Hello,

We build humanoid upper bodies for university labs and robotics schools, and sell them from a catalogue. Buyers keep asking for something to drive them about. Please design a low indoor base on four wheels, each driven and steered by itself, so that it can also travel sideways or diagonally and spin on the spot. We expect to sell 100 a year. It is a mid-priced product: buyers compare prices, but not to the last coin.

It carries 80 kg, with the centre of that load over the middle and up to 300 mm above the mounting face. Our bodies bolt down with M5 screws on a grid of 110 mm across by 109 mm along. Please stay within 700 mm long, 650 wide and 360 high, turn within a 900 mm circle, and keep the base under 75 kg.

It should reach 1.5 m/s, swing its wheels through a quarter turn in half a second, and climb a 5° ramp. It must also hold on that ramp with the power off. Lab floors are dry but poor: all four wheels must stay loaded with 10 mm under one of them, and it must take 10 mm door sills at 0.5 m/s. A charge should last six hours of mixed work from a 48 V battery.

Our dock has two charging pads 44 mm apart, 87 mm above the floor, at up to 52.5 V. The base must see obstacles all round and map its rooms. Some labs add an M12 barrel sensor looking forward, so leave a place for one. A stop button must halt it whatever the software does, and a technician should be able to change a wheel with hand tools.

We have our own mills, lathes and assembly benches. Around us are the usual suppliers: foundries, moulders, sheet-metal and welding shops, extruders, gear cutters, printing bureaus, circuit board houses and finishers.

Regards

# The design

**1. What the wheels must bear**

Base and payload come to 65 + 80 = 145 kg, or 356 N a wheel.

- Ramp: 1,422 N × sin 5° = 124 N. With 2% rolling drag that is 152 N, or 2.7 N m at each 140 mm wheel.
- Turning a tyre at standstill: friction 0.8 × 356 N × a quarter of the 58 mm width = 4.1 N m. I allow 6.
- Sideways skid: 0.8 × 356 = 285 N at the floor. With weight shifted on to that wheel I take 500 N down and 400 N sideways.

**2. A motor in the wheel, on the steering axis**

A motor above each wheel, driving down through bevel gears, would keep the power cables still. It needs a gear set at each corner and height under the payload. A direct-drive hub motor needs neither: it gives 5 N m rated and 10 peak against 2.7. At 205 rpm the wheel runs at 1.5 m/s.

The wheel's middle lies exactly under the steering axis. Weight then puts no tilt on the steering bearing, and drive force does not turn the wheel.

**3. Steering with a hollow centre**

The cables must pass through the steering axis. I choose a hollow strain wave reducer, 80 to 1, whose roller bearing also carries the leg.

- Torque: 7.8 N m rated against 6. The 0.5 N m motor gives 40 N m before losses, so the reducer sets the limit, at 23 N m peak.
- Speed: 300°/s, with the motor at 4,000 rpm. A quarter turn takes 0.3 s plus acceleration.
- Tilt: 400 N × 0.165 m = 66 N m in that skid, against a rating of 74.

A slip ring would allow endless turning, but needs 13 ways, three of them at 10 A. Since a wheel can run backwards, ±90° covers every heading; ±130° leaves room to follow a curve without flipping. Screw heads on mount and leg meet at 135°.

The cables turn inside a stainless tube that shields them from the fast shaft. From the tube's foot they run loose to one clip. The shortest free run is about 0.4 m, so 130° gives 325°/m against the cable's 360.

**4. Four wheels on a poor floor**

On a rigid frame, 10 mm under one wheel unloads another. Springs that sag 10 mm under 356 N would let a hard sideways stop roll the base about 1.6°, and need four guides. Instead the front pair sits on a beam that rocks ±2.5°: 400 × sin 2.5° = 17 mm between the wheels.

The beam is 31.75 × 25.4 mm aluminium bar. At its pivot bore it carries 356 N × 0.2 m = 71 N m, which gives 25 MPa against a yield of 240. Two dry bushes on a 12 mm pin take 711 N, about 3 MPa.

A milled end at each side carries its actuator on eight M4 screws from above and three from below. The three sit on the beam's side, where the flange would otherwise open when a wheel is pushed outward.

**5. A box round the battery**

A welded tube frame would need machining after welding to bring the steering seats true. At 100 a year I prefer flat plates screwed together.

- Two cross walls and four keel walls of 7.94 mm steel join a 4.76 mm steel floor plate to the aluminium deck. M5 threads go straight into the walls' edges.
- The 10.5 kg battery lies between the cross walls, 220 mm apart, and slides out sideways. Its weight stays low.
- The deck, 518 × 568 × 7.94 mm, seats the rear actuators in bored holes.
- Eight hexagon posts carry the 284 × 520 mm payload plate, 48.6 mm above the deck. One drive, the computer and the relays fit between; the other drive and the converters stand beside it.

**6. Leg, axle and brake**

The leg is milled from 6061 in one piece. Its arm passes 3.5 mm over the tyre and its upright is 15 mm thick. Where the arm is weakest, beside the stop screws, 74 N m in that skid gives about 80 MPa against a yield of 240.

The axle is 42CrMo4, bored 9.5 mm for the motor cable. At the leg it sees 500 N × 62 mm + 400 N × 70 mm = 59 N m, or about 140 MPa.

One M6 screw pinches the axle and lies in a notch across it, so the axle can neither turn nor slide out. To change a wheel, chock the other wheels, as the next step frees all four brakes, jack up the base, press the release button so that the brake's magnet lets go, take off the guard and plug, loosen and withdraw that screw, and pull.

A power-off brake of 8 N m sits between wheel and leg. Four hold 4 × 8 / 0.07 = 457 N against the ramp's 124. A turned sleeve sets the brake's 0.3 mm gap.

**7. Not tipping over**

Taking the base's own centre at 130 mm, the loaded centre lies about 351 mm up. The base tips about a line from the front pivot to a rear tyre. At mid-length that line is 100 mm out and 97 mm high, so a wheel lifts at 100 / (351 − 97) = 0.39 g sideways, and at 0.38 g in the worst diagonal. The brakes give 457 / 1,422 = 0.32 g. The motors could brake harder, with 4 × 10 / 0.07 = 571 N or 0.40 g, so software must hold their braking and the cornering below the limit. At that limit one rear wheel carries 711 N, with about 280 N sideways. Its axle then sees 64 N m instead of 59, or about 155 MPa, which the steel bears with a yield of at least 650.

A full skid is worse. With the payload's centre only about 70 mm above the plate, the base slides before it tips, and one rear wheel can carry 711 N with 0.8 × 711 = 569 N sideways. That tilts its reducer with 94 N m against 74, so software must never steer the wheels across the travel at speed. With a taller load such a skid can throw the base over, so a separate safety controller sits on the control board, between the control unit's own processor and the line to the drives and steering. It reads wheel speeds and steering angles from that line, takes the load's centre at its full 300 mm, and cuts any drive or steering command back to what keeps every wheel down, so that braking is eased but never refused. It holds cornering to 0.1 g, because the stop button's brakes add their 0.32 g without asking it: with 0.09 g from lying across a 5° ramp, that makes √(0.32² + 0.19²) = 0.37 g, just under the 0.38. That 2% rests on my assumed centre and the brakes' nominal torque. Both must be measured before release, and cornering held lower or weaker brakes fitted if the margin is gone. If the controller falls silent, the steering boards are set to hold their angle and the drives to brake at 0.2 g, which takes the motors' rated 5 N m. This is still to be tested, with the load tethered.

**8. Stopping, seeing and charging**

- The stop button drops a safety relay. This opens the drives' enable inputs, the brakes' supply and the main contactor, with no software in between.
- A release button frees the brakes for pushing, and drops the drives as it does so.
- Two lidars stand on opposite corners, a depth camera at each end and two ultrasonic sensors on every side. A fisheye camera maps the room.
- Two brass contacts stand 4 mm beyond the rear sensors. A diode keeps them dead off the dock.

**How the pieces are made, for 100 bases a year**

- Laser-cut plate: floor, walls, deck, payload plate, the control unit's base. Threads and countersinks follow.
- Laser and brake: sensor brackets, lidar arches, button panel, converter cover, battery clamps. Holes close to bends are drilled after bending.
- Turned, then drilled or milled: actuator rings, housings, caps, hubs, tubes, axles, rims, wheel covers. In the actuator mounts, rims and wheel covers, the seats that must run true share a chucking.
- Milled: legs, rocker ends, pivot block, control case, camera pedestal, charge block. Castings would need tooling and still need these seats machined.
- Sawn from bar: posts, then tapped on the lathe; the rocker beam, then faced, drilled and reamed.
- Circuit boards: from a board house.
- Tyres: natural rubber vulcanised on the grooved rim.
- Cable guards: sintered nylon, as their hollow shape needs no tool.
- Bought: reducers, motors, brakes, bearings, drives, battery, power parts, computer, safety controller, sensors, buttons, plugs, cables and fasteners.

**Order of assembly**

1. Screw walls and charge block to the floor plate.
2. Fit pivot block, rocker and posts to the deck.
3. Raise each reducer with its mount into place and screw it down; add motor, leg, tube and cap.
4. Close each wheel round its stator, using a guided mandrel against the magnets' pull. Slide its axle into the leg and pinch it.
5. Screw the deck to the walls; slide in and clamp the battery.
6. Fit the electrics. With the wheels straight, lay the four cable loops untwisted and clip each once.
7. Add sensors and payload plate, store the steering zeros and test the stop circuit.

**Check against the brief**

| Target | Verdict |
|---|---|
| 80 kg, M5 grid 110 × 109 | Met by calculation; 13 threads. Between its posts the plate sees 785 N × 0.221 m / 4, plus half the load's 89 N m at the tipping limit: 88 N m, or 46 MPa against 240. Screws must end within its 6.35 mm, as a brake lead runs right under one thread. The mapping camera's leads and network adapter lie across the plate and must be laid clear of the body's foot |
| 700 × 650 × 360 mm | Met: 602 × 542 × 318 straight ahead, about 623 × 550 with wheels steered |
| 900 mm turning circle | Met: 776 with a leg pointing outward |
| Under 75 kg | Met: 65, to be weighed |
| 1.5 m/s; 5° ramp | Ramp met: 5 N m rated against 2.7. Speed not shown: it takes the motor's full 205 rpm, so its maker must confirm that on a low battery or supply a faster winding |
| Hold without power | Met: 457 N against 124 |
| Quarter turn in 0.5 s | To be tested under load |
| 10 mm under one wheel | Met: 17 |
| 10 mm sill at 0.5 m/s | Missed by my estimate: a brief tilt of 85 N m on a reducer rated at 74. A larger one must replace it before release, rated at 120 N m or more since my estimate may be 40% low; it adds weight and cost, and needs wider seats in mounts, deck and rocker ends. To be tested; slow down until then |
| Six hours | To be tested: 960 Wh allows 160 W on average. Brakes, computer and mapping camera take 83 W; if the rest needs over 77, a larger battery must go in |
| Dock pads | Met: 44 apart, 87 high; the battery charges to 52.5 V and the diode bears 60 |
| All-round sensing, mapping | Fitted; coverage to be tested |
| M12 sensor | Met for barrels that reach up to 30 mm behind the 13 mm hole; a longer one all but touches a screw head under the deck, so the sensor's bracket must move a few millimetres aside |
| Stop button | Met by the circuit; test on every base |
| Wheel change | Met: hand tools only |
| Mid price | Not costed; suppliers' prices and your shop hours must be added up first |

The sill, missed for want of springs, stays open. The model does not yet include the larger reducers needed before release: it still has those rated at 74 N m and their narrower seats. The cables' twist will not spread quite evenly, so the first base must be cycled from limit to limit. The brakes hang 37.5 mm above the floor, the lowest parts beside the wheels.

design.py (build123d, millimetres) builds the pieces and their assembly, and ends with product, the parts list, where each made piece names the folder of its shop programs. Its other words: bodies: what moves as one, the first standing still; joins: how the copies of a body hold; joints: a tree, each at 0 in the pose drawn; holds_by: the pair that keeps a setting, or hand, or load; stops: copies that meet at the end of a range; couples: gears, screws, belts and cables; rolls: how it runs on the floor; cables: drawn only; order: each copy with the way it comes from, and how far; show: about six seconds of the product at work; along: threaded on before the wire is fixed; in_place: wound, tied or threaded where it sits; carries: the load of its use; yearly: how many are made in a year; spec: the ratings, loads, sizes and flows of such a product; drives: what moves each axis; tools: tool points with their payload; unit: two parts of one bought reducer or screw; tolerances: datums, sizes and fits that matter, by piece. Part 1 of 4:

FILE: design.py
import math

from build123d import *


# ---------------------------------------------------------------- standard parts
PITCH = {2: 0.4, 2.5: 0.45, 3: 0.5, 4: 0.7, 5: 0.8, 6: 1, 8: 1.25}
CLEAR = {2: 2.2, 2.5: 2.9, 3: 3.4, 4: 4.5, 5: 5.5, 6: 6.6, 8: 9}
CAP_HEAD = {2: (3.8, 1.5), 2.5: (4.5, 2), 3: (5.5, 2.5), 4: (7, 3), 5: (8.5, 4), 6: (10, 5), 8: (13, 6)}  # ISO 4762: head, key
SUNK_KEY = {3: 2, 5: 3, 8: 5}  # ISO 10642
SUNK = 2.24  # ISO 10642 head, in diameters
WASHER_D, WASHER_T = 8, 0.8  # captive washer of the M4 bracket screws
CLINCH_HOLE, STANDOFF_HOLE = 6.4, 4.2  # self-clinching M5 nut and M3 standoff
B6801, B6002, B6003 = (12, 21, 5, 14.9), (15, 32, 9, 20.4), (17, 35, 10, 22.8)  # bore, outside, width, inner ring
SHAFT_FIT, BORE_FIT, THIN_FIT = -0.01, -0.02, -0.01  # the bearings slide on g6 shafts and are pressed into N7 bores, the thin 6801 into an M6 one
DOWEL_FIT, SET_KEY = 0.02, 2  # ISO 2338 dowels: one hole is so much under, and the other over; key of an ISO 4026 M4
THIN, SHEET, THICK, STOUT, BEND_R = 1.21, 1.9, 2.66, 3.04, 1.6

# ---------------------------------------------------------------- axes
TRACK, WHEELBASE = 400, 446
WHEEL_D, WHEEL_W = 140, 58
AXLE_Z = WHEEL_D / 2
STEER_RANGE, ROCK_RANGE = 130, 2.5
STEER_X, STEER_Y = TRACK / 2, WHEELBASE / 2
SEAT_Z = 176  # reducer's seat, the zero of the steering pieces

# ---------------------------------------------------------------- frame
DECK_W, DECK_L, DECK_T, DECK_TOP, DECK_R = 518, 568, 7.94, 175, 60
DECK_Z = DECK_TOP - DECK_T
RING_GAP_R, CORNER_CUT, ROCKER_GAP = 62, 8, (204, 62)
T_SLOT, T_NECK, T_SLOT_X = (10, 38), 10, 246
EYE_NOTCH, EYE_NOTCH_X = (44, 17), -26
DECK_SLOTS, DECK_SLOT, GROMMET_WALL = [(98, 80), (0, 195)], (60, 30), 2  # for the battery and charging leads
WALL_T, WALL_H, WALL_THREAD = 7.94, 104, 13
FLOOR_T, FLOOR_W, FLOOR_L, BAY_L, FLOOR_LIP = 4.76, 464, 470, 236, 4
KEEL_W = 192  # 10 clear of a cable guard with the rocker on its stop
NOSE_W = KEEL_W + 2 * FLOOR_LIP  # 5 clear of a cable guard with the rocker on its stop
FLOOR_TOP = DECK_Z - WALL_H
FLOOR_Z = FLOOR_TOP - FLOOR_T
TAB_L, TAB_OUT, TAB_SLOT, TAB_HOLE_Y = 114, 19, (11, 68), 46
NOSE_SLOT, NOSE_SLOT_Y = (30, 9), -226
CROSS_Y, KEEL_X, KEEL_L = (BAY_L - WALL_T) / 2, (KEEL_W - WALL_T) / 2, 115
KEEL_Y = (BAY_L + KEEL_L) / 2
CROSS_SCREWS, KEEL_SCREWS = (-200, -70, 70, 200), (-40, 5)
PLATE_W, PLATE_L, PLATE_T, PLATE_TOP, PLATE_R = 284, 520, 6.35, 230, 12
PLATE_Z = PLATE_TOP - PLATE_T
POST_AF, POST_H, POST_THREAD = 12.7, PLATE_Z - DECK_TOP, 16
GRID_X, GRID_Y = 110, 109


def both(places):
    """The places and their mirror images across the middle."""
    return [(s * x, y) for x, y in places for s in (-1, 1)]


def four(x, y):
    return both([(x, -y), (x, y)])


def circle(diameter, count, start=0):
    return [(diameter / 2 * math.cos(a), diameter / 2 * math.sin(a)) for a in (math.radians(start + k * 360 / count) for k in range(count))]


def spread(frames, places):
    """Where the places of a part fall on the plate that carries it."""
    return [tuple((frame * Pos(x, y)).position)[:2] for frame in frames for x, y in places]


POSTS = both([(125, 245), (65, 54), (125, -167), (86, -247)])
PAYLOAD_HOLES = [(i * GRID_X, j * GRID_Y) for i in (-1, 0, 1) for j in (-2, -1, 0, 1, 2) if (i, j) not in ((0, 0), (0, -2))]
WALL_SCREWS = [(x, s * CROSS_Y) for s in (-1, 1) for x in CROSS_SCREWS] + both([(KEEL_X, s * (KEEL_Y + y)) for s in (-1, 1) for y in KEEL_SCREWS])
DECK_SPARES = both([(250, -38), (250, 38), (250, 92), (250, 196), (85, -276), (55, -276)])
FLOOR_SPARES = four(215, 30) + four(215, 60)
TAB_HOLES = four(FLOOR_W / 2 + 7, TAB_HOLE_Y)

# ---------------------------------------------------------------- rocker
RING_D, RING_BORE, RING_PCD = 110, 80, 90
RING_HOLES = circle(RING_PCD, 12, 15)
RING_SCREWS = RING_HOLES[2:10]
END_L, END_W, END_H, END_FLOOR, RIB_T = 98, 52, 26, 16, 6
RIB_R, RIB_START, SLOPE_X, CHANNEL = 50, 18, 36, (54, END_W - 2 * RIB_T)
RIB_FOOT_T, RIB_FOOT_H, RIB_THREAD = 9, 13, 8.5  # the fork's foot is thicker toward the actuator, and takes three of the mount's screws
BEAM_W, BEAM_H, BEAM_L, BEAM_Z = 31.75, 25.4, 276, 181
END_SEAT, BEAM_SEAT = BEAM_Z - DECK_Z, (57, BEAM_W + 0.15)
END_BOLTS = [(70, 0), (90, 0)]
PIVOT_Z, PIN_D, PIN_HEAD, PIN_HEAD_H = BEAM_Z + BEAM_H / 2, 12, 18, 3
BUSH_D, BUSH_SEAT, BUSH_L, BUSH_FLANGE, BUSH_WALL = 14, 13.98, 9, 20, 1
BLOCK_W, BLOCK_T, BLOCK_H, BLOCK_SCREW_X, BLOCK_THREAD = 40, 12.7, 32, 13, 14
FORK_W, FORK_FLOOR, FORK_LEAD, BLOCK_DOWEL = BEAM_W + 2 * BUSH_WALL + 0.1, 4.5, 1, (4, 12)
BLOCK_Y, LEAD_IN = (FORK_W + BLOCK_T) / 2, 0.4
PIN_FLAT, FLAT_W, PIN_SCREW_L = 5.3, 6.35, 8  # for the set screw
PIN_GRIP, CLIP_GROOVE, CLIP_SLOT, PIN_TAIL = 2 * BLOCK_Y + BLOCK_T, 11.5, 1.1, 4  # DIN 471
BLOCK_TAPS, BLOCK_PINS = four(BLOCK_SCREW_X, BLOCK_Y), [(0, -BLOCK_Y), (0, BLOCK_Y)]
BLOCK = Pos(0, -STEER_Y, DECK_TOP)
BLOCK_SCREWS, BLOCK_DOWELS = spread([BLOCK], BLOCK_TAPS), spread([BLOCK], BLOCK_PINS)
STOP_HEAD, STOP_HEAD_D, STOP_EDGE, STOP_L = 2.4, 10, 0.3, 6  # DIN 921 M4
ROCKER_STOPS = both([((BEAM_Z - DECK_TOP - STOP_HEAD) / math.tan(math.radians(ROCK_RANGE)) - STOP_HEAD_D / 2 + STOP_EDGE, -STEER_Y)])

# ---------------------------------------------------------------- steering actuator, heights from the reducer's seat
SW_OD, SW_FT, SW_PCD, SW_BODY, SW_DEPTH = 74, 7, 64, 54, 26  # hollow strain wave unit, size 14
SW_OUTZ, SW_L, SW_BORE, SW_SHAFT, SW_OUTD, SW_OPCD, SW_IND, SW_IPCD = 19, 52.5, 14, 18, 45, 34, 27, 20.5
SW_INZ, SW_RATIO, SW_THREAD, SW_CLOCK = SW_L - SW_OUTZ - 1, 80, 4.5, 22.5
SW_HOLES = circle(SW_PCD, 8, SW_CLOCK)
MOUNT_D, MOUNT_T, MOUNT_TOP, MOUNT_BORE, MOUNT_SINK = 102, 5, 7.5, 55, 3.3
MOUNT_FACE = DECK_Z - SEAT_Z
MOUNT_Z = MOUNT_FACE - MOUNT_T
MOUNT_CLEAR, REAR_CLOCK = circle(RING_PCD, 12), 45  # at the rear the mount is turned to its plain holes
RIB_SCREWS = [MOUNT_CLEAR[k] for k in (-1, 0, 1)]  # at the front these close the screw circle from below, where the fork covers the ring
STOP_R, LEG_STOP_ANGLE, STOP_THREAD = 33.5, 30, 7.5  # screw heads on mount and leg meet at 135 degrees
LEG_STOPS = [circle(2 * STOP_R, 1, s * LEG_STOP_ANGLE)[0] for s in (-1, 1)]
STOP_HOLES = [circle(2 * STOP_R, 1, 180 - a)[0] for a in (0, REAR_CLOCK)]
FLANGE_D, FLANGE_Z, FLANGE_TOP, BODY_D, STEP_TOP, FLANGE_THREAD = 79, 8, 19, 70, 28, 7
FLANGE_PINS, FLANGE_PIN = circle(74.6, 8, 0), (2, 3)
PORT_Z, PORT_SEAT, PORT_SPOT = 23.5, 34.6, 6
PILOT_D, PILOT_H, NECK_D, NECK_H, HOUSING_TOP = 60.4, 1.5, 68, 2.5, 49
STATOR_D, STATOR_BORE, STACK_L, COIL_H, COIL_RIM, STACK_Z, COIL_ROOM = 60, 43, 10, 4.5, 1.8, 32.5, 58.2
AIR_GAP, ROTOR_BORE, ROTOR_L, PHASE_PIN = 0.6, 33, 14, 1.4
ROTOR_Z = STACK_Z - (ROTOR_L - STACK_L) / 2
PHASE_PINS, PHASE_TIP, RECEPTACLE_HOLE, RECEPTACLE_L = [circle(51, 1, a)[0] for a in (160, 180, 200)], 54, 2.5, 4.5
LUG_R, LUG_W, LUG_H, LUG_NOTCH, LUG_FLOOR = 31, 3.1, 2.5, 32, 44  # a lug on the windings clocks their pins
SPIGOT_D, CAP_SEAT, CAP_DOWEL, CAP_DOWEL_AT, CAP_DOWEL_IN = 68, 50.5, (2.5, 10), [(32, 0)], 4  # these guide the cap before the pins enter
HUB_Z, HUB_WEB, HUB_TOP, HUB_FLANGE, HUB_POCKET, HUB_BORE = 29, 4, 46, 41, 27.5, 15
HUB_SCREWS = circle(SW_IPCD, 3, SW_CLOCK)
MOTOR_RING, OUTPUT_RING = (41, 36, 2.5), (30, 14, 2)  # encoder magnets with poles of 2 and 1.28: outside, bore, height
CHIP_H, CHIP_GAP = 0.9, 0.4  # the output's angle sensor under the board
CAP_TOP, BOARD_SEAT, CAP_CEILING, BOARD_ROOM, CAP_ROOM, CAP_BOSS, CAP_HOLE = 59, 52.1, 56.6, 60.4, 58.4, 25, 10.5
CAP_GROOVE, CAP_GROOVE_DEPTH, CAP_SINK, CAP_SINK_D, CAP_RELIEF = (26, 17), 0.8, 6, 4.2, 17
CAP_SCREWS, CAP_THREAD, LOBE_THREAD = circle(64, 4, 45), 6.5, 4.2
BOARD_D, BOARD_HOLE, BOARD_T, BOARD_SCREWS, LOBE_R = 60, 15.5, 1.6, circle(54.6, 3, 90), 2.5
BOARD_LAND = 6.4  # free of copper round each of the board's screws
SOCKET, SOCKET_X, PLUG, PLUG_NOSE = (8, 14, 9), 21, (11, 17, 9), (6, 12, 4)
SOCKET_PINS, SOCKET_PIN = (4, -1), 1.8
TUBE_D, TUBE_BORE, TUBE_COLLAR, TUBE_Z, TUBE_FLOOR = 12.5, 10, (17, 2), -32, -20
TUBE_FLAT, TUBE_FLAT_L, WINDOW_W, WINDOW_BACK, WINDOW_TOP = 5.7, 10, 8, -3, TUBE_FLOOR + 0.5  # the foot: set screw, and the cables' way in
CABLE_BUSH, CABLE_BUSH_PROUD = (TUBE_BORE - 0.04, 8.5, 10), 0.5
TUBE_TOP, RING_Z = BOARD_SEAT + B6801[2] - 0.1, BOARD_SEAT - BOARD_T - CHIP_H - CHIP_GAP - OUTPUT_RING[2]

# ---------------------------------------------------------------- leg, from the wheel's centre
LEG_W, LEG_IN, LEG_OUT, LEG_NOSE, LEG_FOOT = 66, 62, 77, 25, -18
ARM_UNDER, ARM_TOP, KNEE_IN, KNEE_OUT, KNEE_R = 73.5, 85.5, 42, 48, 10
OUTPUT_Z = SEAT_Z - SW_OUTZ - AXLE_Z
SHAFT_RECESS, LEG_SINK, NOSE_L, TUBE_SCREW_Z, TUBE_SCREW_L = 20, 10, 30, 80, 16
LEG_SCREWS, LEG_DOWELS, LEG_DOWEL = circle(SW_OPCD, 8, SW_CLOCK), circle(SW_OPCD, 2, 90), (3, 8)
WAY_W, WAY_Z, WAY_KNEE, WAY_R, WAY_OUT = 7.938, 80, 39, 15, 84  # the cable way's middle line, level and then down the knee
SLIT_W, CLAMP_Y, CLAMP_FROM, CLAMP_THREAD, CLAMP_SINK = 3.175, -10, 6.5, 14, 6.5
CLAMP_X = (LEG_IN + LEG_OUT) / 2
BRAKE_D, BRAKE_BORE, BRAKE_Z, BRAKE_GAP, ARMATURE_D, BRAKE_THREAD, ARMATURE_THREAD = 65, 22, 37.2, 0.3, 63, 7, 5.5
BRAKE_SCREWS, ARMATURE_SCREWS, BRAKE_SINK, BRAKE_LEAD = both([(22, 12)]), circle(46, 3, 30), 4.5, (4.6, 26)
WHEEL_SOCKET, SOCKET_NOSE, WHEEL_PLUG, PLUG_TAIL = 16, 6, (13, 9), (8, 18)  # on the axle's end
GUARD_WALL, GUARD_ROOM, GUARD_TOP, GUARD_EAR, GUARD_SCREWS, GUARD_THREAD = 2, 14, 83, 3, both([(13, 32)]), 7

# ---------------------------------------------------------------- hub motor, along the axle from the wheel's centre
RIM_D, RIM_HALF, RIM_BORE, RIM_LIP, RIM_THREAD, TYRE_R = 124, 26, 104, 100, 7.5, 3
RIM_GROOVES, RIM_GROOVE = (-18, -6, 6, 18), (5, 1)  # they key the rubber
COVER_D, COVER_STEP, COVER_FACE, SPIGOT_Z, COVER_SCREWS, COVER_SINK, COVER_SINK_D = 130, 123.6, 31.5, 23, circle(114, 6), 3.3, 6.5
DOME, DOME_Z, CROWN_D, CROWN_Z = (104, 76), 34.5, 30, 35.3
COVER_POCKETS, COVER_POCKET = circle(70, 6, 30), (22, 5)
OUTER_SEAT, INNER_SEAT, OUTER_BOSS, INNER_BOSS, OUTER_RELIEF, INNER_RELIEF, RELIEF_DEPTH = -22, 20, 40, 48, 26, 28, 0.5
BORE_CLIP, BORE_SLOT, BORE_EDGE, WAVE, SLEEVE_D = (37, 1.5), 1.6, 3, (18.6, 15.3, 0.25, 1), 21  # DIN 472 circlip, wave washer and axle sleeve
GAP_PLACE, SLEEVE_FACE, LIP_FACE = 0.03, (B6003[0] + SLEEVE_D) / 4, (INNER_RELIEF + B6003[1]) / 4  # the band of the faces that set the brake's gap, and the radii at which they are gauged
HUB_STATOR, HUB_STACK_Z, HUB_STACK_L, HUB_COIL_H, HUB_SLOTS, HUB_POLES = (91, 50), -16, 24, 5, 27, 30
MAGNET_Z, MAGNET_L, MAGNET_BORE = -17, 26, 92
HALL_BOARD, CODE_RING = (90, 54, 1.6), (68, 48.04, 3)
HALL_R, HALL_SENSOR = 44.2, (1.5, 4, HUB_COIL_H)
AXLE_SEAT, AXLE_COLLAR, AXLE_END, AXLE_FLAT, AXLE_BORE, AXLE_BORE_Z = 20, 22, 16.8, 6.9, 9.5, 8
AXLE_SLOT, AXLE_SLOT_Z, KEY, KEY_Z, KEY_DEPTH = (17, 7), 9.5, (16, 4), -11, 2.5  # DIN 6885 key
CARRIER_Z, CARRIER_LIP, KEYWAY_TO = -20, 53, 11.8

# ---------------------------------------------------------------- sensors and their brackets
ARCH_HALF, ARCH_FLAT, ARCH_KNEE, ARCH_H, ARCH_FOOT, ARCH_STRIP = 65, 39, 63, 102, 78.5, (-6, 15)
ARCH_SCREWS, TIE_HOLE = both([(72.5, -0.5), (72.5, 9.5)]), 4
LIDAR_W, LIDAR_BASE, LIDAR_H, LIDAR_HEAD, LIDAR_OUT = 55.6, 23, 41.3, 53, 30
LIDAR_HOLES = four(21.5, 21.5)
SONAR, SONAR_Z, SONAR_OUT, SONAR_EAR, EAR_T, SONAR_AT = (29, 19, 21), 36.5, 12, 18.7, 2, (125, 129)
SONAR_BASE, SONAR_WING, SONAR_TOP, SONAR_FOOT, SONAR_CORNER, SONAR_SCREWS = 16, 22.5, 42, 15, 7, both([(8, 9)])
CAMERA, CAMERA_Y, CAMERA_Z, CAMERA_SCREW_X = (90, 25, 25), (-277, 270), 36, 22.5
CAMERA_PLUG, CAMERA_PLUG_AT, PLUG_EAR, PLUG_SCREW_Z, PLUG_SCREW_L = (20, 7, 11), (52, -6), 3, 7.8, 10
PLUG_SCREWS = [(CAMERA_PLUG_AT[1], s * PLUG_SCREW_Z) for s in (-1, 1)]
CAMERA_STEM, CAMERA_BAR, CAMERA_FOOT, CAMERA_SCREWS = 12, (60, 16), 24, both([(6, 15.5)])
EYE_D, EYE_HOLE, EYE_W, EYE_FOOT, EYE_Z, EYE_AT, EYE_SCREW = 30, 13, 20, 30, -15, (-24, -283), [(0, 23)]
MAPPER, MAPPER_Y, MAPPER_CORNER, MAPPER_LENS_X = (97, 83, 28), -224, 8, 30
MAPPER_SCREWS, MAPPER_LID = both([(42.5, -16), (42.5, 27)]), [(39.5, -38), (46, -31.5), (46, 30), (39.5, 36.5), (17, 36.5), (11, 32.5)]
MAPPER_PLUG, MAPPER_PORT_X, MAPPER_POWER_X, MAPPER_PORT_Z, PORT_DEPTH = (11, 22, 7), 6, 32, 14, 3
PEDESTAL, PEDESTAL_Y, PEDESTAL_SCREWS = (38, 38, 30), -215, both([(11, 0)])

# ---------------------------------------------------------------- button panel
PANEL_W, PANEL_H, PANEL_FOOT, PANEL_SCREWS = 126, 78, 16, both([(30, 9.5), (58, 9.5)])
BUTTON_Z, BUTTON_X, STOP_X, BUTTON_D, BUTTON_HOLE, BUTTON_DEPTH = 60, (-50, -24), 48, 19, 19.2, 30
BUTTON_CAP, BUTTON_TAB, BUTTON_TRAVEL, SOCKET_BACK = 14.5, 7, 2.5, 52
PANEL_HOLES = {16: [(-41, 22)], 7: [(-1, 63), (18, 63)], 3: [(-11, 45), (18, 45), (-5, 31), (12, 31), (-9, 14), (16, 14), (33, 66), (59, 72), (58, 44), (35, 18), (59, 18)]}
PANEL_PORTS = [((3.5, 45), 15, 9, 1), ((3.5, 31), 10, 5, 2.4), ((3.5, 14), 17, 8, 2), ((47, 18), 16, 14, 1)]  # USB-A, USB-C, HDMI, RJ45

# ---------------------------------------------------------------- electrics
DRIVE, DRIVE_BODY, DRIVE_SCREWS = (97, 150, 31), 130, [(x, y) for x in (-36, 34) for y in (-70, 70)]
TERMINAL, TERMINAL_Z, SIGNAL_PLUG = (27, 9, 13), 18.5, (13, 6, 8)
COVER, COVER_AT, COVER_FOOT, COVER_FOOT_W = (108, 144, 34), (-187, -65), 13, 78
COVER_FEET, COVER_STUDS = four(30, 78.7), [(x, y) for x in (6, 46) for y in (-55.5, 55.5)]
CASE, CASE_AT, CASE_CORNER, CASE_BEVEL, CASE_WALL, CASE_END, CASE_ROOM = (84, 174, 34), (188, 1), 18, 6, 3, 9, 28
BASE_T, BASE_L, BASE_SCREWS, CASE_SCREWS, CASE_THREAD = 3.04, 198, four(32, 92.5), both([(33, -82.5), (16, 82.5)]), 7
GROOVE_W, GROOVE_DEPTH, GROOVES = 1.587, 1, [(-28 + 5.5 * k, 22 if k < 4 else 6) for k in range(7)]
VENT_AT, LAMP_HOLES, HEADER, HEADER_Y = (2, 18), [(4, 58), (4, 70)], (36, 27, 20), -67
CONTROL_BOARD, CONTROL_Y, CONTROL_CORNER, STANDOFF_H, STANDOFFS = (66, 150), -1, 14, 8, both([(28, -68), (28, 52)])
SAFETY_MODULE, SAFETY_MODULE_Y = (44, 60, 12), -10  # the safety controller, on the control board
BATTERY, STRAP_W, STRAP_LIP, STRAP_FOOT, STRAP_NUTS = (340, 219, 90), 100, 15, 25, both([(35, -15)])
PAD_T, PAD_GAP, PAD_FROM = 3, 2, 4  # foam, which the screws squeeze by a third on top
PAD_END, STRAP_SLIDE = 2.8, 3  # each clamp is pushed up to the battery by hand, its screws in slots
BATTERY_PLUG, BATTERY_PLUG_AT = (28, 30, 16), (80, 45)
CHARGE, CHARGE_Y, CHARGE_SCREWS, CONTACT_X, CONTACT, CONTACT_THREAD = (110, 19, 40), 287, both([(45, 0)]), 22, (24, 10, 3.5), 9
CONTACT_WASHER, CHARGE_THREAD, TONGUE_W = (15, 5.3, 1.2), 13, 120  # the contacts stand 4 beyond the rear sonars
# Bought boxes with two ears: length, width, height
CONVERTER, COMPUTER, FUSE, CONTACTOR, BUS_BLOCK, IMU, DIODE = (70, 56, 24), (96, 96, 34), (50, 24, 22), (44, 40, 38), (80, 30, 30), (26, 26, 14), (40, 24, 16)
SAFETY_RELAY, BRAKE_RELAY, CHOPPER, INLET = (60, 40, 24), (44, 30, 16), (70, 44, 30), (16, 16, 10)
EAR_OUT, EAR_H, ANTENNA, ANTENNA_AT = 6, 2, (8, 40), (18, 8)
P_CLIP, P_CLIP_T, P_CLIP_SCREW, P_CLIP_GRIP = (7, 10, 16.5), 1.2, [(11.5, 0)], 2.6  # bore, width and length of the legs; it squeezes a wheel cable and its brake lead together
WHEEL_CABLE_D, BRAKE_LEAD_D, WHEEL_IN_BUSH, BRAKE_IN_BUSH = 5.5, 2.4, (-0.4, -1.15), (0.9, 2.6)  # side by side, and clear of the tube's bush all round
WHEEL_ARCH_Z, BRAKE_ARCH_Z, STILL_BEND, LOOP_BEND = 261, 245, 3, 5  # where each turns over the cap; bend radii in diameters, where it lies still and in its service loop
XT60, XT30, DONGLE, INLINE = (16, 24, 8), (10, 16, 5.2), (12, 36, 7), (7, 10, 20)
SLEEVE, TIE, TAG, SHRINK, MARKER = (11, 9, 56), (21, 18.6, 3.6), (18, 14, 0.6), (5.9, 5.2, 18), (3.6, 2.4, 16)  # on the harness

# ---------------------------------------------------------------- where the units stand
CORNERS = [Pos(sx * STEER_X, sy * STEER_Y) * Rot(Z=90 + 90 * sx) for sy in (-1, 1) for sx in (-1, 1)]  # each with its leg toward its own +x
ARCHES = [Pos(s * STEER_X, s * STEER_Y, DECK_TOP) * Rot(Z=45 + 90 * s) for s in (-1, 1)]
SONARS = [Pos(s * SONAR_AT[0], e * DECK_L / 2, DECK_TOP) * Rot(Z=90 + 90 * e) for e in (-1, 1) for s in (-1, 1)] + [Pos(s * DECK_W / 2, e * SONAR_AT[1], DECK_TOP) * Rot(Z=90 * s) for s in (-1, 1) for e in (-1, 1)]
CAMERAS = [Pos(0, y, DECK_TOP) * Rot(Z=a) for y, a in zip(CAMERA_Y, (0, 180))]
EYE, PANEL = Pos(*EYE_AT, DECK_TOP), Pos(-PLATE_W / 2, 0, PLATE_TOP) * Rot(Z=-90)
DRIVES = [Pos(-193.5, 101, DECK_TOP), Pos(68, -75, DECK_TOP) * Rot(Z=180)]
CONTROL, SHIELD = Pos(*CASE_AT, DECK_TOP), Pos(*COVER_AT, DECK_TOP)
STRAPS = [Pos(s * (BATTERY[0] / 2 + PAD_END), 0, FLOOR_TOP) * Rot(Z=90 * s) for s in (-1, 1)]
CONVERTERS = [SHIELD * Pos(0, y) for y in (-33, 33)]
BOXES = [(CONVERTER, CONVERTERS[0]), (CONVERTER, CONVERTERS[1]), (COMPUTER, Pos(-60, -85, DECK_TOP) * Rot(Z=90)), (FUSE, Pos(10, 80, DECK_TOP)),
         (CONTACTOR, Pos(-65, 110, DECK_TOP) * Rot(Z=90)), (BUS_BLOCK, Pos(20, 150, DECK_TOP)), (IMU, Pos(0, 18, DECK_TOP)), (DIODE, Pos(-68, 200, DECK_TOP)),
         (SAFETY_RELAY, Pos(-62, 238, DECK_TOP)), (BRAKE_RELAY, Pos(-95, 45, DECK_TOP) * Rot(Z=90)), (CHOPPER, Pos(66, 236, DECK_TOP)), (INLET, Pos(-76, 275, DECK_TOP))]
CLIPS = [Pos(x, y, DECK_TOP) * Rot(Z=a) for x, y, a in ((-116, 140, 0), (125, 12, 180), (-138, 38, 0), (137, -112, 0))]  # one at the end of each service loop
BOX_SCREWS = [p for size, frame in BOXES for p in spread([frame], both([(size[0] / 2 + EAR_OUT, 0)]))]
# The M4 screws on the deck, by the thickness that they pass through
DECK_SCREWS = [(THICK, spread(ARCHES, ARCH_SCREWS)), (STOUT, spread(SONARS, SONAR_SCREWS) + spread(CAMERAS, CAMERA_SCREWS)), (SHEET, spread([EYE], EYE_SCREW)),
               (THIN, spread([SHIELD], COVER_FEET)), (EAR_H, BOX_SCREWS + spread(DRIVES, DRIVE_SCREWS)), (BASE_T, spread([CONTROL], BASE_SCREWS)), (P_CLIP_GRIP, spread(CLIPS, P_CLIP_SCREW))]
DECK_TAPPED = [p for _, places in DECK_SCREWS for p in places] + ROCKER_STOPS + DECK_SPARES + spread(CORNERS[2:], RING_HOLES)
PLATE_TAPPED = both([(x, y) for x, y in spread([PANEL], PANEL_SCREWS)]) + both([(PLATE_W / 2 - 9.5, -243)])
PLATE_CLEAR = spread([Pos(0, PEDESTAL_Y)], PEDESTAL_SCREWS)
FLOOR_CLEAR = spread([Pos(0, CHARGE_Y)], CHARGE_SCREWS)

# ================================================================ features that recur
UP, DOWN = (Align.CENTER, Align.CENTER, Align.MIN), (Align.CENTER, Align.CENTER, Align.MAX)


def face_at(z, way=1):
    """A face at height z that looks up, or down with way -1."""
    return lambda x, y: Location((x, y, z), (0 if way > 0 else 180, 0, 0))


def face_y(y, way=-1):
    """An upright face at y, with places given as x and z."""
    return lambda x, z: Location((x, y, z), (-90 * way, 0, 0))


def face_x(x, way=1):
    """An upright face at x, with places given as y and z."""
    return lambda y, z: Location((x, y, z), (0, 90 * way, 0))


def drill(face, places, d, depth):
    with Locations(*[face(*p) for p in places]):
        Cylinder(d / 2, depth, align=DOWN, mode=Mode.SUBTRACT)


def core_depth(m, depth):
    """How deep the tap drill goes for a blind thread."""
    return depth + 2 * PITCH[m]


def tap(face, places, m, depth):
    drill(face, places, m, depth)
    drill(face, places, m - PITCH[m], core_depth(m, depth))


def ream(face, places, d, depth):
    """A blind dowel hole, with the end of its pilot."""
    drill(face, places, d, depth)
    drill(face, places, round(d - 0.2, 1), depth + 0.6)


def countersink(face, places, m, depth):
    drill(face, places, CLEAR[m], depth)
    with Locations(*[face(*p) for p in places]):
        Cone(CLEAR[m] / 2, SUNK * m / 2, (SUNK * m - CLEAR[m]) / 2, align=DOWN, mode=Mode.SUBTRACT)


def lead_in(face, places, d):
    with Locations(*[face(*p) for p in places]):
        Cone(d / 2, d / 2 + LEAD_IN, LEAD_IN, align=DOWN, mode=Mode.SUBTRACT)


def profile(steps):
    """The (radius, z) corners of a turned section given as (diameter, z) or (diameter, z, chamfer)."""
    corners, out = [Vector(s[0] / 2, s[1]) for s in steps], []
    for k, (step, p) in enumerate(zip(steps, corners)):
        ends = [p + (corners[j % len(steps)] - p).normalized() * step[2] for j in (k - 1, k + 1)] if len(step) > 2 else [p]
        out += [(q.X, q.Y) for q in ends]
    return out


def section(steps):
    with BuildSketch(Plane.XZ) as half:
        Polygon(*profile(steps), align=None)
    return half.sketch


def nearest(sketch, places):
    return [min(sketch.vertices(), key=lambda v: math.dist((v.X, v.Y), p)) for p in places]


def bent(line, t):
    """The section of a sheet, t thick, that lies left of the line, with its bend radii."""
    points = [Vector(p) for p in line]
    ways = [(b - a).normalized() for a, b in zip(points, points[1:])]
    lefts = [Vector(-w.Y, w.X) for w in (ways[0], *ways, ways[-1])]
    other = [tuple(p + (a + b) * (t / (1 + a.dot(b))))[:2] for p, a, b in zip(points, lefts, lefts[1:])]
    with BuildSketch() as strip:
        Polygon(*line, *other[::-1], align=None)
        for k in range(1, len(line) - 1):
            inner, outer = (other[k], line[k]) if ways[k - 1].cross(ways[k]).Z > 0 else (line[k], other[k])
            fillet(nearest(strip, [outer]), BEND_R + t)
            fillet(nearest(strip, [inner]), BEND_R)
    return strip.sketch


def mirrored(half):
    """A whole outline from its right half."""
    return [*half, *[(-x, y) for x, y in half[::-1]]]


# ================================================================ frame
def make_floor_plate():
    with BuildPart() as floor:
        with BuildSketch() as plan:
            RectangleRounded(FLOOR_W, BAY_L + 2 * FLOOR_LIP, 2)
            RectangleRounded(NOSE_W, FLOOR_L, 2)
            RectangleRounded(FLOOR_W + 2 * TAB_OUT, TAB_L, 10)
            RectangleRounded(TONGUE_W, CHARGE_Y + CHARGE[1] / 2, 5, align=(Align.CENTER, Align.MIN))
            fillet(nearest(plan, four(FLOOR_W / 2, TAB_L / 2) + four(NOSE_W / 2, BAY_L / 2 + FLOOR_LIP) + both([(TONGUE_W / 2, FLOOR_L / 2)])), 5)
            with Locations(*spread(STRAPS, STRAP_NUTS)):
                SlotOverall(CLEAR[5] + STRAP_SLIDE, CLEAR[5], mode=Mode.SUBTRACT)
            with Locations(*both([((FLOOR_W + TAB_SLOT[0]) / 2 + 1, 0)])):
                RectangleRounded(*TAB_SLOT, 1.5, mode=Mode.SUBTRACT)
            with Locations((0, NOSE_SLOT_Y)):
                RectangleRounded(*NOSE_SLOT, 1.5, mode=Mode.SUBTRACT)
        extrude(amount=FLOOR_T)
        countersink(face_at(0, -1), WALL_SCREWS, 5, FLOOR_T)
        drill(face_at(FLOOR_T), FLOOR_CLEAR, CLEAR[5], FLOOR_T)
        drill(face_at(FLOOR_T), FLOOR_SPARES + TAB_HOLES, 4, FLOOR_T)
    return floor.part


def wall(length, screws):
    with BuildPart() as plate:
        Box(length, WALL_H, WALL_T, align=UP)
        for way in (-1, 1):
            tap(face_y(way * WALL_H / 2, way), [(x, WALL_T / 2) for x in screws], 5, WALL_THREAD)
    return plate.part


def make_cross_wall():
    return wall(FLOOR_W, CROSS_SCREWS)


def make_keel_wall():
    return wall(KEEL_L, KEEL_SCREWS)


def deck_plan():
    with BuildSketch() as plan:
        Rectangle(DECK_W, DECK_L)
        fillet(plan.vertices().group_by(Axis.Y)[-1], DECK_R)
        for s in (-1, 1):  # room for the rocker's ends
            with Locations((s * STEER_X, -STEER_Y)):
                Circle(RING_GAP_R, mode=Mode.SUBTRACT)
                RectangleRounded(*ROCKER_GAP, 6, mode=Mode.SUBTRACT)
                with Locations(Rot(Z=-90 + 45 * s) * Pos(CORNER_CUT + DECK_R, 0)):
                    Rectangle(2 * DECK_R, 4 * DECK_R, mode=Mode.SUBTRACT)
        tips = [v for v in plan.vertices() if v.Y < 0 and abs(v.X) > STEER_X - DECK_R]
        fillet(tips, 3)
        with Locations(*both([(T_SLOT_X, 0)])):
            RectangleRounded(*T_SLOT, 1, mode=Mode.SUBTRACT)
        with Locations(*both([(DECK_W / 2, 0)])):
            Rectangle(DECK_W - 2 * T_SLOT_X, T_NECK, mode=Mode.SUBTRACT)
        with Locations((EYE_NOTCH_X, -DECK_L / 2)):
            RectangleRounded(EYE_NOTCH[0], 2 * EYE_NOTCH[1], 1, mode=Mode.SUBTRACT)
        with Locations(*DECK_SLOTS):
            SlotOverall(*DECK_SLOT, mode=Mode.SUBTRACT)
    return plan.sketch


def make_deck():
    with BuildPart() as deck:
        extrude(deck_plan(), amount=DECK_T)
        top = face_at(DECK_T)
        drill(top, both([(STEER_X, STEER_Y)]), RING_BORE, DECK_T)
        lead_in(face_at(0, -1), both([(STEER_X, STEER_Y)]), RING_BORE)
        drill(top, DECK_TAPPED, 4, DECK_T)
        drill(top, POSTS, CLEAR[8], DECK_T)
        drill(top, BLOCK_SCREWS, CLEAR[6], DECK_T)
        drill(top, BLOCK_DOWELS, BLOCK_DOWEL[0] + DOWEL_FIT, DECK_T)
        lead_in(top, BLOCK_DOWELS, BLOCK_DOWEL[0] + DOWEL_FIT)
        countersink(top, WALL_SCREWS, 5, DECK_T)
    return deck.part


def make_post():
    with BuildPart() as post:
        with BuildSketch():
            RegularPolygon(POST_AF / 2, 6, major_radius=False)
        extrude(amount=POST_H)
        tap(face_at(POST_H), [(0, 0)], 8, POST_THREAD)
        tap(face_at(0, -1), [(0, 0)], 8, POST_THREAD)
    return post.part


def plate_plan():
    with BuildSketch() as plan:
        RectangleRounded(PLATE_W, PLATE_L, PLATE_R)
    return plan.sketch


def make_payload_plate():
    with BuildPart() as plate:
        extrude(plate_plan(), amount=PLATE_T)
        top = face_at(PLATE_T)
        countersink(top, POSTS, 8, PLATE_T)
        drill(top, PAYLOAD_HOLES, 5, PLATE_T)
        drill(top, PLATE_TAPPED, 4, PLATE_T)
        drill(top, PLATE_CLEAR, CLEAR[4], PLATE_T)
    return plate.part


# ================================================================ rocker
def end_plan():
    with BuildSketch() as plan:
        Circle(RING_D / 2)
        Rectangle(END_L, END_W, align=(Align.MIN, Align.CENTER))
        neck = math.sqrt(RING_D**2 - END_W**2) / 2
        fillet(nearest(plan, [(neck, END_W / 2), (neck, -END_W / 2)]), 8)
        fillet(plan.vertices().group_by(Axis.X)[-1], 2)
    return plan.sketch


def rib_plan(thick=RIB_T):
    """The raised part of a rocker end: a fork that embraces the actuator and runs back into the channel."""
    with BuildSketch() as plan:
        Circle(RIB_R)
        Rectangle(END_L, END_W, align=(Align.MIN, Align.CENTER))
        neck = math.sqrt(RIB_R**2 - END_W**2 / 4)
        fillet(nearest(plan, [(neck, END_W / 2), (neck, -END_W / 2)]), 12)
        fillet(plan.vertices().group_by(Axis.X)[-1], 2)
        Circle(RIB_R - thick, mode=Mode.SUBTRACT)
        with Locations((RIB_START, 0)):
            Rectangle(RING_D, RING_D, align=(Align.MAX, Align.CENTER), mode=Mode.SUBTRACT)
    return plan.sketch


def channel_plan(start, width):
    with BuildSketch() as plan:
        with Locations((start, 0)):
            RectangleRounded(END_L - start + 10, width, 4.5, align=(Align.MIN, Align.CENTER))
    return plan.sketch


def make_rocker_end():
    with BuildPart() as end:
        extrude(rib_plan(), amount=END_H)
        extrude(rib_plan(RIB_FOOT_T), amount=RIB_FOOT_H)
        with BuildSketch(Plane.XZ):  # the fork's tips fall at 45 degrees
            Polygon((SLOPE_X, END_H), (SLOPE_X - END_H, END_H), (SLOPE_X - END_H, 0), align=None)
        extrude(amount=RING_D / 2, both=True, mode=Mode.SUBTRACT)
        extrude(end_plan(), amount=DECK_T)
        extrude(Pos(Z=END_FLOOR) * channel_plan(*CHANNEL), amount=END_H, mode=Mode.SUBTRACT)
        extrude(Pos(Z=END_SEAT) * channel_plan(*BEAM_SEAT), amount=END_H, mode=Mode.SUBTRACT)
        drill(face_at(DECK_T), [(0, 0)], RING_BORE, DECK_T)
        lead_in(face_at(0, -1), [(0, 0)], RING_BORE)
        drill(face_at(DECK_T), RING_SCREWS, CLEAR[4], DECK_T)
        tap(face_at(0, -1), RIB_SCREWS, 4, RIB_THREAD)
        drill(face_at(END_SEAT), END_BOLTS, 6, END_SEAT)
    return end.part


BEAM_BOLTS = both([(STEER_X - x, y) for x, y in END_BOLTS])


def make_rocker_beam():
    with BuildPart() as beam:
        Box(BEAM_L, BEAM_W, BEAM_H)
        drill(face_y(-BEAM_W / 2), [(0, 0)], BUSH_SEAT, BEAM_W)
        for way in (-1, 1):
            lead_in(face_y(way * BEAM_W / 2, way), [(0, 0)], BUSH_SEAT)
        drill(face_at(BEAM_H / 2), BEAM_BOLTS, CLEAR[6], BEAM_H)
    return beam.part


def block_plan():
    with BuildSketch() as plan:
        Rectangle(BLOCK_W, BLOCK_H, align=(Align.CENTER, Align.MIN))
        fillet(plan.vertices().group_by(Axis.Y)[-1], 10)
    return plan.sketch


PIN_BORE, BLOCK_SET, BLOCK_PIN_DEPTH = [(0, PIVOT_Z - DECK_TOP)], BLOCK_PINS[1:], BLOCK_DOWEL[1] / 2 + 0.5


def make_pivot_block():
    with BuildPart() as block:
        extrude(Plane.XZ * block_plan(), amount=PIN_GRIP / 2, both=True)
        with BuildSketch(Plane.YZ):  # the fork, with its lead-in
            Polygon(*mirrored([(FORK_W / 2, FORK_FLOOR), (FORK_W / 2, BLOCK_H - FORK_LEAD), (FORK_W / 2 + FORK_LEAD, BLOCK_H)]), align=None)
        extrude(amount=BLOCK_W / 2, both=True, mode=Mode.SUBTRACT)
        drill(face_y(-PIN_GRIP / 2), PIN_BORE, PIN_D, PIN_GRIP)
        for way in (-1, 1):
            lead_in(face_y(way * PIN_GRIP / 2, way), PIN_BORE, PIN_D)
        drill(face_at(BLOCK_H), BLOCK_SET, 4, BLOCK_H - PIN_BORE[0][1])
        tap(face_at(0, -1), BLOCK_TAPS, 6, BLOCK_THREAD)
        ream(face_at(0, -1), BLOCK_PINS, BLOCK_DOWEL[0] - DOWEL_FIT, BLOCK_PIN_DEPTH)
    return block.part


PIN_SHANK, PIN_CENTRE = PIN_D - 0.04, 3
PIN = [(0, -PIN_HEAD_H), (PIN_HEAD, -PIN_HEAD_H, 0.5), (PIN_HEAD, 0), (PIN_SHANK, 0), (PIN_SHANK, PIN_GRIP + PIN_TAIL, 0.8),
       (PIN_CENTRE, PIN_GRIP + PIN_TAIL), (0, PIN_GRIP + PIN_TAIL - PIN_CENTRE * math.cos(math.radians(30)))]


def make_pivot_pin():
    with BuildPart() as pin:
        revolve(section(PIN), Axis.Z)
        with BuildSketch(Plane.XY.offset(PIN_GRIP)):  # DIN 471 groove
            Circle(PIN_D)
            Circle(CLIP_GROOVE / 2, mode=Mode.SUBTRACT)
        extrude(amount=CLIP_SLOT, mode=Mode.SUBTRACT)
        with Locations((0, PIN_FLAT + PIN_D / 2, BLOCK_T / 2)):
            Box(PIN_D, PIN_D, FLAT_W, mode=Mode.SUBTRACT)
    return pin.part


# ================================================================ steering actuator
COLLAR_D = RING_BORE - 0.08
MOUNT = [(MOUNT_BORE, MOUNT_Z, 0.5), (MOUNT_D, MOUNT_Z, 0.5), (MOUNT_D, MOUNT_FACE, 0.5), (COLLAR_D, MOUNT_FACE), (COLLAR_D, MOUNT_TOP, 0.6),
         (SW_OD + 0.04, MOUNT_TOP, 0.6), (SW_OD + 0.04, -SW_FT), (MOUNT_BORE, -SW_FT, 0.5)]


def make_actuator_mount():
    with BuildPart() as mount:
        revolve(section(MOUNT), Axis.Z)
        under = face_at(MOUNT_Z, -1)
        drill(under, RING_HOLES, 4, MOUNT_T)
        drill(under, MOUNT_CLEAR, CLEAR[4], MOUNT_T)
        drill(under, SW_HOLES, CLEAR[3], -SW_FT - MOUNT_Z)
        drill(under, SW_HOLES, 6, MOUNT_SINK)
        drill(under, STOP_HOLES, 5, -SW_FT - MOUNT_Z)
    return mount.part


FLANGE = [(SW_BODY + 0.03, 0, 0.5), (SW_OD - 0.02, 0, 0.5), (SW_OD - 0.02, FLANGE_Z), (FLANGE_D, FLANGE_Z, 0.4), (FLANGE_D, FLANGE_TOP, 0.4), (BODY_D, FLANGE_TOP),
          (BODY_D, STEP_TOP, 0.4), (PILOT_D, STEP_TOP, 0.3), (PILOT_D, SW_DEPTH), (SW_BODY + 0.03, SW_DEPTH, 0.5)]
PORT = face_x(PORT_SEAT)(0, PORT_Z)


def make_stepped_flange():
    with BuildPart() as flange:
        revolve(section(FLANGE), Axis.Z)
        tap(face_at(0, -1), SW_HOLES, 3, FLANGE_THREAD)
        tap(face_at(STEP_TOP), CAP_SCREWS, 2, CAP_THREAD)
        drill(face_at(FLANGE_TOP), FLANGE_PINS, *FLANGE_PIN)
        with Locations(PORT):  # side screw, on a spot face
            Cylinder(PORT_SPOT / 2, 2, align=UP, mode=Mode.SUBTRACT)
            Cylinder(1.5, PORT_SEAT - SW_BODY / 2 + 1, align=DOWN, mode=Mode.SUBTRACT)
    return flange.part


HOUSING = [(COIL_ROOM, STEP_TOP - PILOT_H), (PILOT_D - 0.04, STEP_TOP - PILOT_H, 0.3), (PILOT_D - 0.04, STEP_TOP), (NECK_D, STEP_TOP), (NECK_D, STEP_TOP + NECK_H),
           (BODY_D, STEP_TOP + NECK_H, 0.3), (BODY_D, HOUSING_TOP, 0.4), (SPIGOT_D - 0.04, HOUSING_TOP), (SPIGOT_D - 0.04, CAP_SEAT, 0.3), (STATOR_D + 0.05, CAP_SEAT, 0.3),
           (STATOR_D + 0.05, STACK_Z), (COIL_ROOM, STACK_Z)]


def lug_notch():
    with BuildSketch() as plan:
        with Locations((-LUG_NOTCH, 0)):
            RectangleRounded(7, LUG_W + 0.1, 1.3, align=(Align.MIN, Align.CENTER))
    return plan.sketch

def make_motor_housing():
    with BuildPart() as housing:
        revolve(section(HOUSING), Axis.Z)
        drill(face_at(CAP_SEAT), CAP_SCREWS, CLEAR[2], CAP_SEAT - STEP_TOP)
        ream(face_at(CAP_SEAT), CAP_DOWEL_AT, CAP_DOWEL[0] - DOWEL_FIT, CAP_DOWEL_IN)
        extrude(Pos(Z=LUG_FLOOR) * lug_notch(), amount=CAP_SEAT - LUG_FLOOR, mode=Mode.SUBTRACT)
    return housing.part


BEARING_TOP, SKIRT_Z, CAP_PIN_DEPTH = BOARD_SEAT + B6801[2], HOUSING_TOP + 0.1, CAP_DOWEL[1] - CAP_DOWEL_IN + 0.5
CAP = [(SPIGOT_D, SKIRT_Z, 0.3), (BODY_D, SKIRT_Z, 0.3), (BODY_D, CAP_TOP, 0.6), (CAP_HOLE, CAP_TOP, 0.5), (CAP_HOLE, BEARING_TOP + 0.4), (CAP_RELIEF, BEARING_TOP + 0.4),
       (CAP_RELIEF, BEARING_TOP), (B6801[1] + THIN_FIT, BEARING_TOP), (B6801[1] + THIN_FIT, BOARD_SEAT, 0.3), (BOARD_ROOM, BOARD_SEAT), (BOARD_ROOM, CAP_SEAT), (SPIGOT_D, CAP_SEAT)]


def cap_room():
    """The room for the board's parts, between the bearing boss and three screw lobes."""
    with BuildSketch() as plan:
        Circle(CAP_ROOM / 2)
        with Locations(*BOARD_SCREWS):
            Circle(LOBE_R, mode=Mode.SUBTRACT)
        on_rim = plan.vertices().filter_by(lambda v: math.hypot(v.X, v.Y) > CAP_ROOM / 2 - 0.01)
        fillet(on_rim.filter_by(lambda v: any(math.dist((v.X, v.Y), p) < LOBE_R + 0.1 for p in BOARD_SCREWS)), 2.6)
        Circle(CAP_BOSS / 2, mode=Mode.SUBTRACT)
    return plan.sketch


def cap_window():
    with BuildSketch() as plan:
        with Locations((SOCKET_X, 0)):
            RectangleRounded(SOCKET[0] + 2, SOCKET[1] + 2, 2.6)
    return plan.sketch


def make_actuator_cap():
    with BuildPart() as cap:
        revolve(section(CAP), Axis.Z)
        extrude(Pos(Z=BOARD_SEAT) * cap_room(), amount=CAP_CEILING - BOARD_SEAT, mode=Mode.SUBTRACT)
        extrude(Pos(Z=CAP_CEILING) * cap_window(), amount=CAP_TOP - CAP_CEILING, mode=Mode.SUBTRACT)
        with BuildSketch(Plane.XY.offset(CAP_TOP)):
            Circle(CAP_GROOVE[0] / 2)
            Circle(CAP_GROOVE[1] / 2, mode=Mode.SUBTRACT)
        extrude(amount=-CAP_GROOVE_DEPTH, mode=Mode.SUBTRACT)
        drill(face_at(CAP_TOP), CAP_SCREWS, CLEAR[2], CAP_TOP - CAP_SEAT)
        drill(face_at(CAP_TOP), CAP_SCREWS, CAP_SINK_D, CAP_SINK)
        tap(face_at(BOARD_SEAT, -1), BOARD_SCREWS, 2, LOBE_THREAD)
        ream(face_at(CAP_SEAT, -1), CAP_DOWEL_AT, CAP_DOWEL[0] + DOWEL_FIT, CAP_PIN_DEPTH)
    return cap.part


HUB = [(SW_IND + 0.02, HUB_Z, 0.4), (ROTOR_BORE - 0.03, HUB_Z, 0.5), (ROTOR_BORE - 0.03, ROTOR_Z + ROTOR_L), (HUB_FLANGE, ROTOR_Z + ROTOR_L), (HUB_FLANGE, HUB_TOP),
       (HUB_POCKET, HUB_TOP, 0.4), (HUB_POCKET, SW_INZ + HUB_WEB), (HUB_BORE, SW_INZ + HUB_WEB), (HUB_BORE, SW_INZ), (SW_IND + 0.02, SW_INZ)]


def make_rotor_hub():
    with BuildPart() as hub:
        revolve(section(HUB), Axis.Z)
        drill(face_at(SW_INZ + HUB_WEB), HUB_SCREWS, CLEAR[3], HUB_WEB)
    return hub.part


# The tube goes in from above. Its shoulder is pushed up to the cap's bearing, which gives the encoder its gap, and a set screw in the leg locks it
TUBE_SHANK, TUBE_LAND, COLLAR_Z = TUBE_D - 0.03, OUTPUT_RING[1] - 0.04, RING_Z - TUBE_COLLAR[1]
TUBE = [(0, TUBE_Z), (TUBE_SHANK, TUBE_Z, 0.5), (TUBE_SHANK, COLLAR_Z), (TUBE_COLLAR[0], COLLAR_Z), (TUBE_COLLAR[0], RING_Z), (TUBE_LAND, RING_Z), (TUBE_LAND, BOARD_SEAT, 0.2),
        (B6801[0] + SHAFT_FIT, BOARD_SEAT), (B6801[0] + SHAFT_FIT, TUBE_TOP, 0.3), (TUBE_BORE, TUBE_TOP, 0.3), (TUBE_BORE, TUBE_FLOOR), (0, TUBE_FLOOR - TUBE_BORE / 2 * math.tan(math.radians(20)))]


def window_plan():
    with BuildSketch() as plan:
        with Locations((WINDOW_BACK + WINDOW_W, 0)):
            SlotOverall(2 * WINDOW_W, WINDOW_W)
    return plan.sketch


def make_cable_tube():
    with BuildPart() as tube:
        revolve(section(TUBE), Axis.Z)
        extrude(Pos(Z=TUBE_Z) * window_plan(), amount=WINDOW_TOP - TUBE_Z, mode=Mode.SUBTRACT)
        with Locations((-TUBE_FLAT - TUBE_D / 2, 0, TUBE_Z)):
            Box(TUBE_D, TUBE_D, TUBE_FLAT_L, align=UP, mode=Mode.SUBTRACT)
    return tube.part


def make_steering_board():
    with BuildPart() as board:
        Cylinder(BOARD_D / 2, BOARD_T, align=UP)
        drill(face_at(BOARD_T), [(0, 0)], BOARD_HOLE, BOARD_T)
        drill(face_at(BOARD_T), BOARD_SCREWS, CLEAR[2], BOARD_T)
        drill(face_at(BOARD_T), PHASE_PINS, RECEPTACLE_HOLE, BOARD_T)
        drill(face_at(BOARD_T), [(SOCKET_X, y) for y in SOCKET_PINS], SOCKET_PIN, BOARD_T)
    return board.part


# ================================================================ leg
def leg_side():
    inner, outer = (LEG_IN - ARM_UNDER + KNEE_IN, ARM_UNDER), (LEG_OUT - OUTPUT_Z + KNEE_OUT, OUTPUT_Z)
    with BuildSketch() as side:
        Polygon((-LEG_NOSE, ARM_UNDER), inner, (LEG_IN, KNEE_IN), (LEG_IN, LEG_FOOT), (LEG_OUT, LEG_FOOT), (LEG_OUT, KNEE_OUT), outer, (-LEG_NOSE, OUTPUT_Z), align=None)
        fillet(nearest(side, [inner, (LEG_IN, KNEE_IN), (LEG_OUT, KNEE_OUT)]), KNEE_R)
    return side.sketch


def leg_plan():
    """The arm from above: a round nose that widens to the full leg."""
    with BuildSketch() as plan:
        Circle(LEG_NOSE)
        Polygon((0, -LEG_NOSE), (NOSE_L - 4, -LEG_NOSE), (NOSE_L + 4, -LEG_W / 2), (LEG_OUT, -LEG_W / 2), (LEG_OUT, LEG_W / 2), (NOSE_L + 4, LEG_W / 2), (NOSE_L - 4, LEG_NOSE), (0, LEG_NOSE), align=None)
        fillet(nearest(plan, [(NOSE_L - 4, -LEG_NOSE), (NOSE_L - 4, LEG_NOSE)]), 7)
    return plan.sketch


def way_line():
    with BuildLine(Plane.XZ) as line:
        FilletPolyline((0, WAY_Z), (WAY_KNEE, WAY_Z), (WAY_OUT, WAY_Z + WAY_KNEE - WAY_OUT), radius=WAY_R)
    return line.wire()


BOSS_D, SHAFT_ROOM, CLAMP_AT, LEG_PIN_DEPTH = 2 * LEG_NOSE - 1, 1.5, [(CLAMP_X, CLAMP_Y)], LEG_DOWEL[1] / 2


def make_leg():
    with BuildPart() as leg:
        extrude(Plane.XZ * leg_side(), amount=LEG_W / 2, both=True)
        extrude(Pos(Z=LEG_FOOT) * leg_plan(), amount=ARM_TOP - LEG_FOOT, mode=Mode.INTERSECT)
        with Locations((0, 0, ARM_TOP)):
            Cylinder(BOSS_D / 2, OUTPUT_Z - ARM_TOP, align=UP)
        top, under, foot, back = face_at(OUTPUT_Z), face_at(ARM_UNDER, -1), face_at(LEG_FOOT, -1), face_x(LEG_OUT)
        drill(top, [(0, 0)], SHAFT_RECESS, SHAFT_ROOM)
        drill(top, [(0, 0)], TUBE_D, OUTPUT_Z - ARM_UNDER)
        lead_in(face_at(OUTPUT_Z - SHAFT_ROOM), [(0, 0)], TUBE_D)
        drill(face_x(-LEG_NOSE, -1), [(0, TUBE_SCREW_Z)], 4, LEG_NOSE)
        ream(top, LEG_DOWELS, LEG_DOWEL[0] - DOWEL_FIT, LEG_PIN_DEPTH)
        drill(top, LEG_SCREWS, CLEAR[3], OUTPUT_Z - ARM_UNDER)
        drill(under, LEG_SCREWS, 6, OUTPUT_Z - LEG_SINK - ARM_UNDER)
        tap(face_at(ARM_TOP), LEG_STOPS, 5, STOP_THREAD)
        with BuildSketch(Plane.YZ):  # the cable way is open upward, and its floor keeps the cables off the tyre
            SlotCenterPoint((0, WAY_Z + WAY_W / 2), (0, WAY_Z), WAY_W)
        sweep(path=way_line(), mode=Mode.SUBTRACT)
        drill(back, [(0, 0)], AXLE_END, LEG_OUT - LEG_IN)  # the axle's seat, slit to one side and pinched by a screw
        lead_in(face_x(LEG_IN, -1), [(0, 0)], AXLE_END)
        with Locations((CLAMP_X, -LEG_W / 4, 0)):
            Box(LEG_OUT - LEG_IN, LEG_W / 2, SLIT_W, mode=Mode.SUBTRACT)
        drill(foot, CLAMP_AT, 11, CLAMP_SINK)
        drill(foot, CLAMP_AT, CLEAR[6], CLAMP_FROM - LEG_FOOT)
        tap(face_at(CLAMP_FROM, -1), CLAMP_AT, 6, CLAMP_THREAD)
        drill(back, BRAKE_SCREWS, CLEAR[4], LEG_OUT - LEG_IN)
        drill(back, BRAKE_SCREWS, 8, BRAKE_SINK)
        drill(back, [BRAKE_LEAD], 4, LEG_OUT - LEG_IN)
        tap(back, GUARD_SCREWS, 3, GUARD_THREAD)
    return leg.part


def make_cable_guard():
    """It holds the wheel's plug in the axle, and covers the cables up the leg's back and along its knee."""
    slope, room, low = LEG_OUT + KNEE_OUT + 0.4, LEG_OUT + WHEEL_PLUG[1], -GUARD_ROOM / 2
    back, lid = room + GUARD_WALL, slope + GUARD_WALL * math.sqrt(2)
    with BuildPart() as guard:
        with BuildSketch(Plane.XZ) as side:
            Polygon((LEG_OUT, low - GUARD_WALL), (back, low - GUARD_WALL), (back, lid - back), (lid - GUARD_TOP, GUARD_TOP), (slope - GUARD_TOP, GUARD_TOP), (LEG_OUT, slope - LEG_OUT), align=None)
            fillet(side.vertices().group_by(Axis.X)[-1], GUARD_WALL)
        extrude(amount=GUARD_ROOM / 2 + GUARD_WALL, both=True)
        ear, high = GUARD_SCREWS[1]
        with BuildSketch(Plane.YZ.offset(LEG_OUT)):
            with Locations((0, high)):
                SlotCenterToCenter(2 * ear, 9)
        extrude(amount=GUARD_EAR)
        with BuildSketch(Plane.XZ):
            Polygon((LEG_OUT, low), (room, low), (room, slope - room), (LEG_OUT, slope - LEG_OUT), align=None)
        extrude(amount=GUARD_ROOM / 2, both=True, mode=Mode.SUBTRACT)
        drill(face_x(LEG_OUT + GUARD_EAR), GUARD_SCREWS, CLEAR[3], GUARD_EAR)
    return guard.part


# ================================================================ hub motor
# The inboard bearing locates the wheel: its outer ring lies between shoulder and circlip, its inner ring between the axle's collar and a sleeve
# that bears on the leg, and so sets the brake's gap. The outboard bearing floats on the axle, and a wave washer preloads both
SEAT_FLOOR, AXLE_STEP, AXLE_SHANK = OUTER_SEAT - B6002[2], OUTER_SEAT + WAVE[3], AXLE_END - 0.04
AXLE_Z0 = SEAT_FLOOR + RELIEF_DEPTH
OUTER_JOURNAL, INNER_JOURNAL, CARRIER_SEAT, JOURNAL_END = B6002[0] + SHAFT_FIT, B6003[0] + SHAFT_FIT, AXLE_SEAT + 0.04, INNER_SEAT + B6003[2]
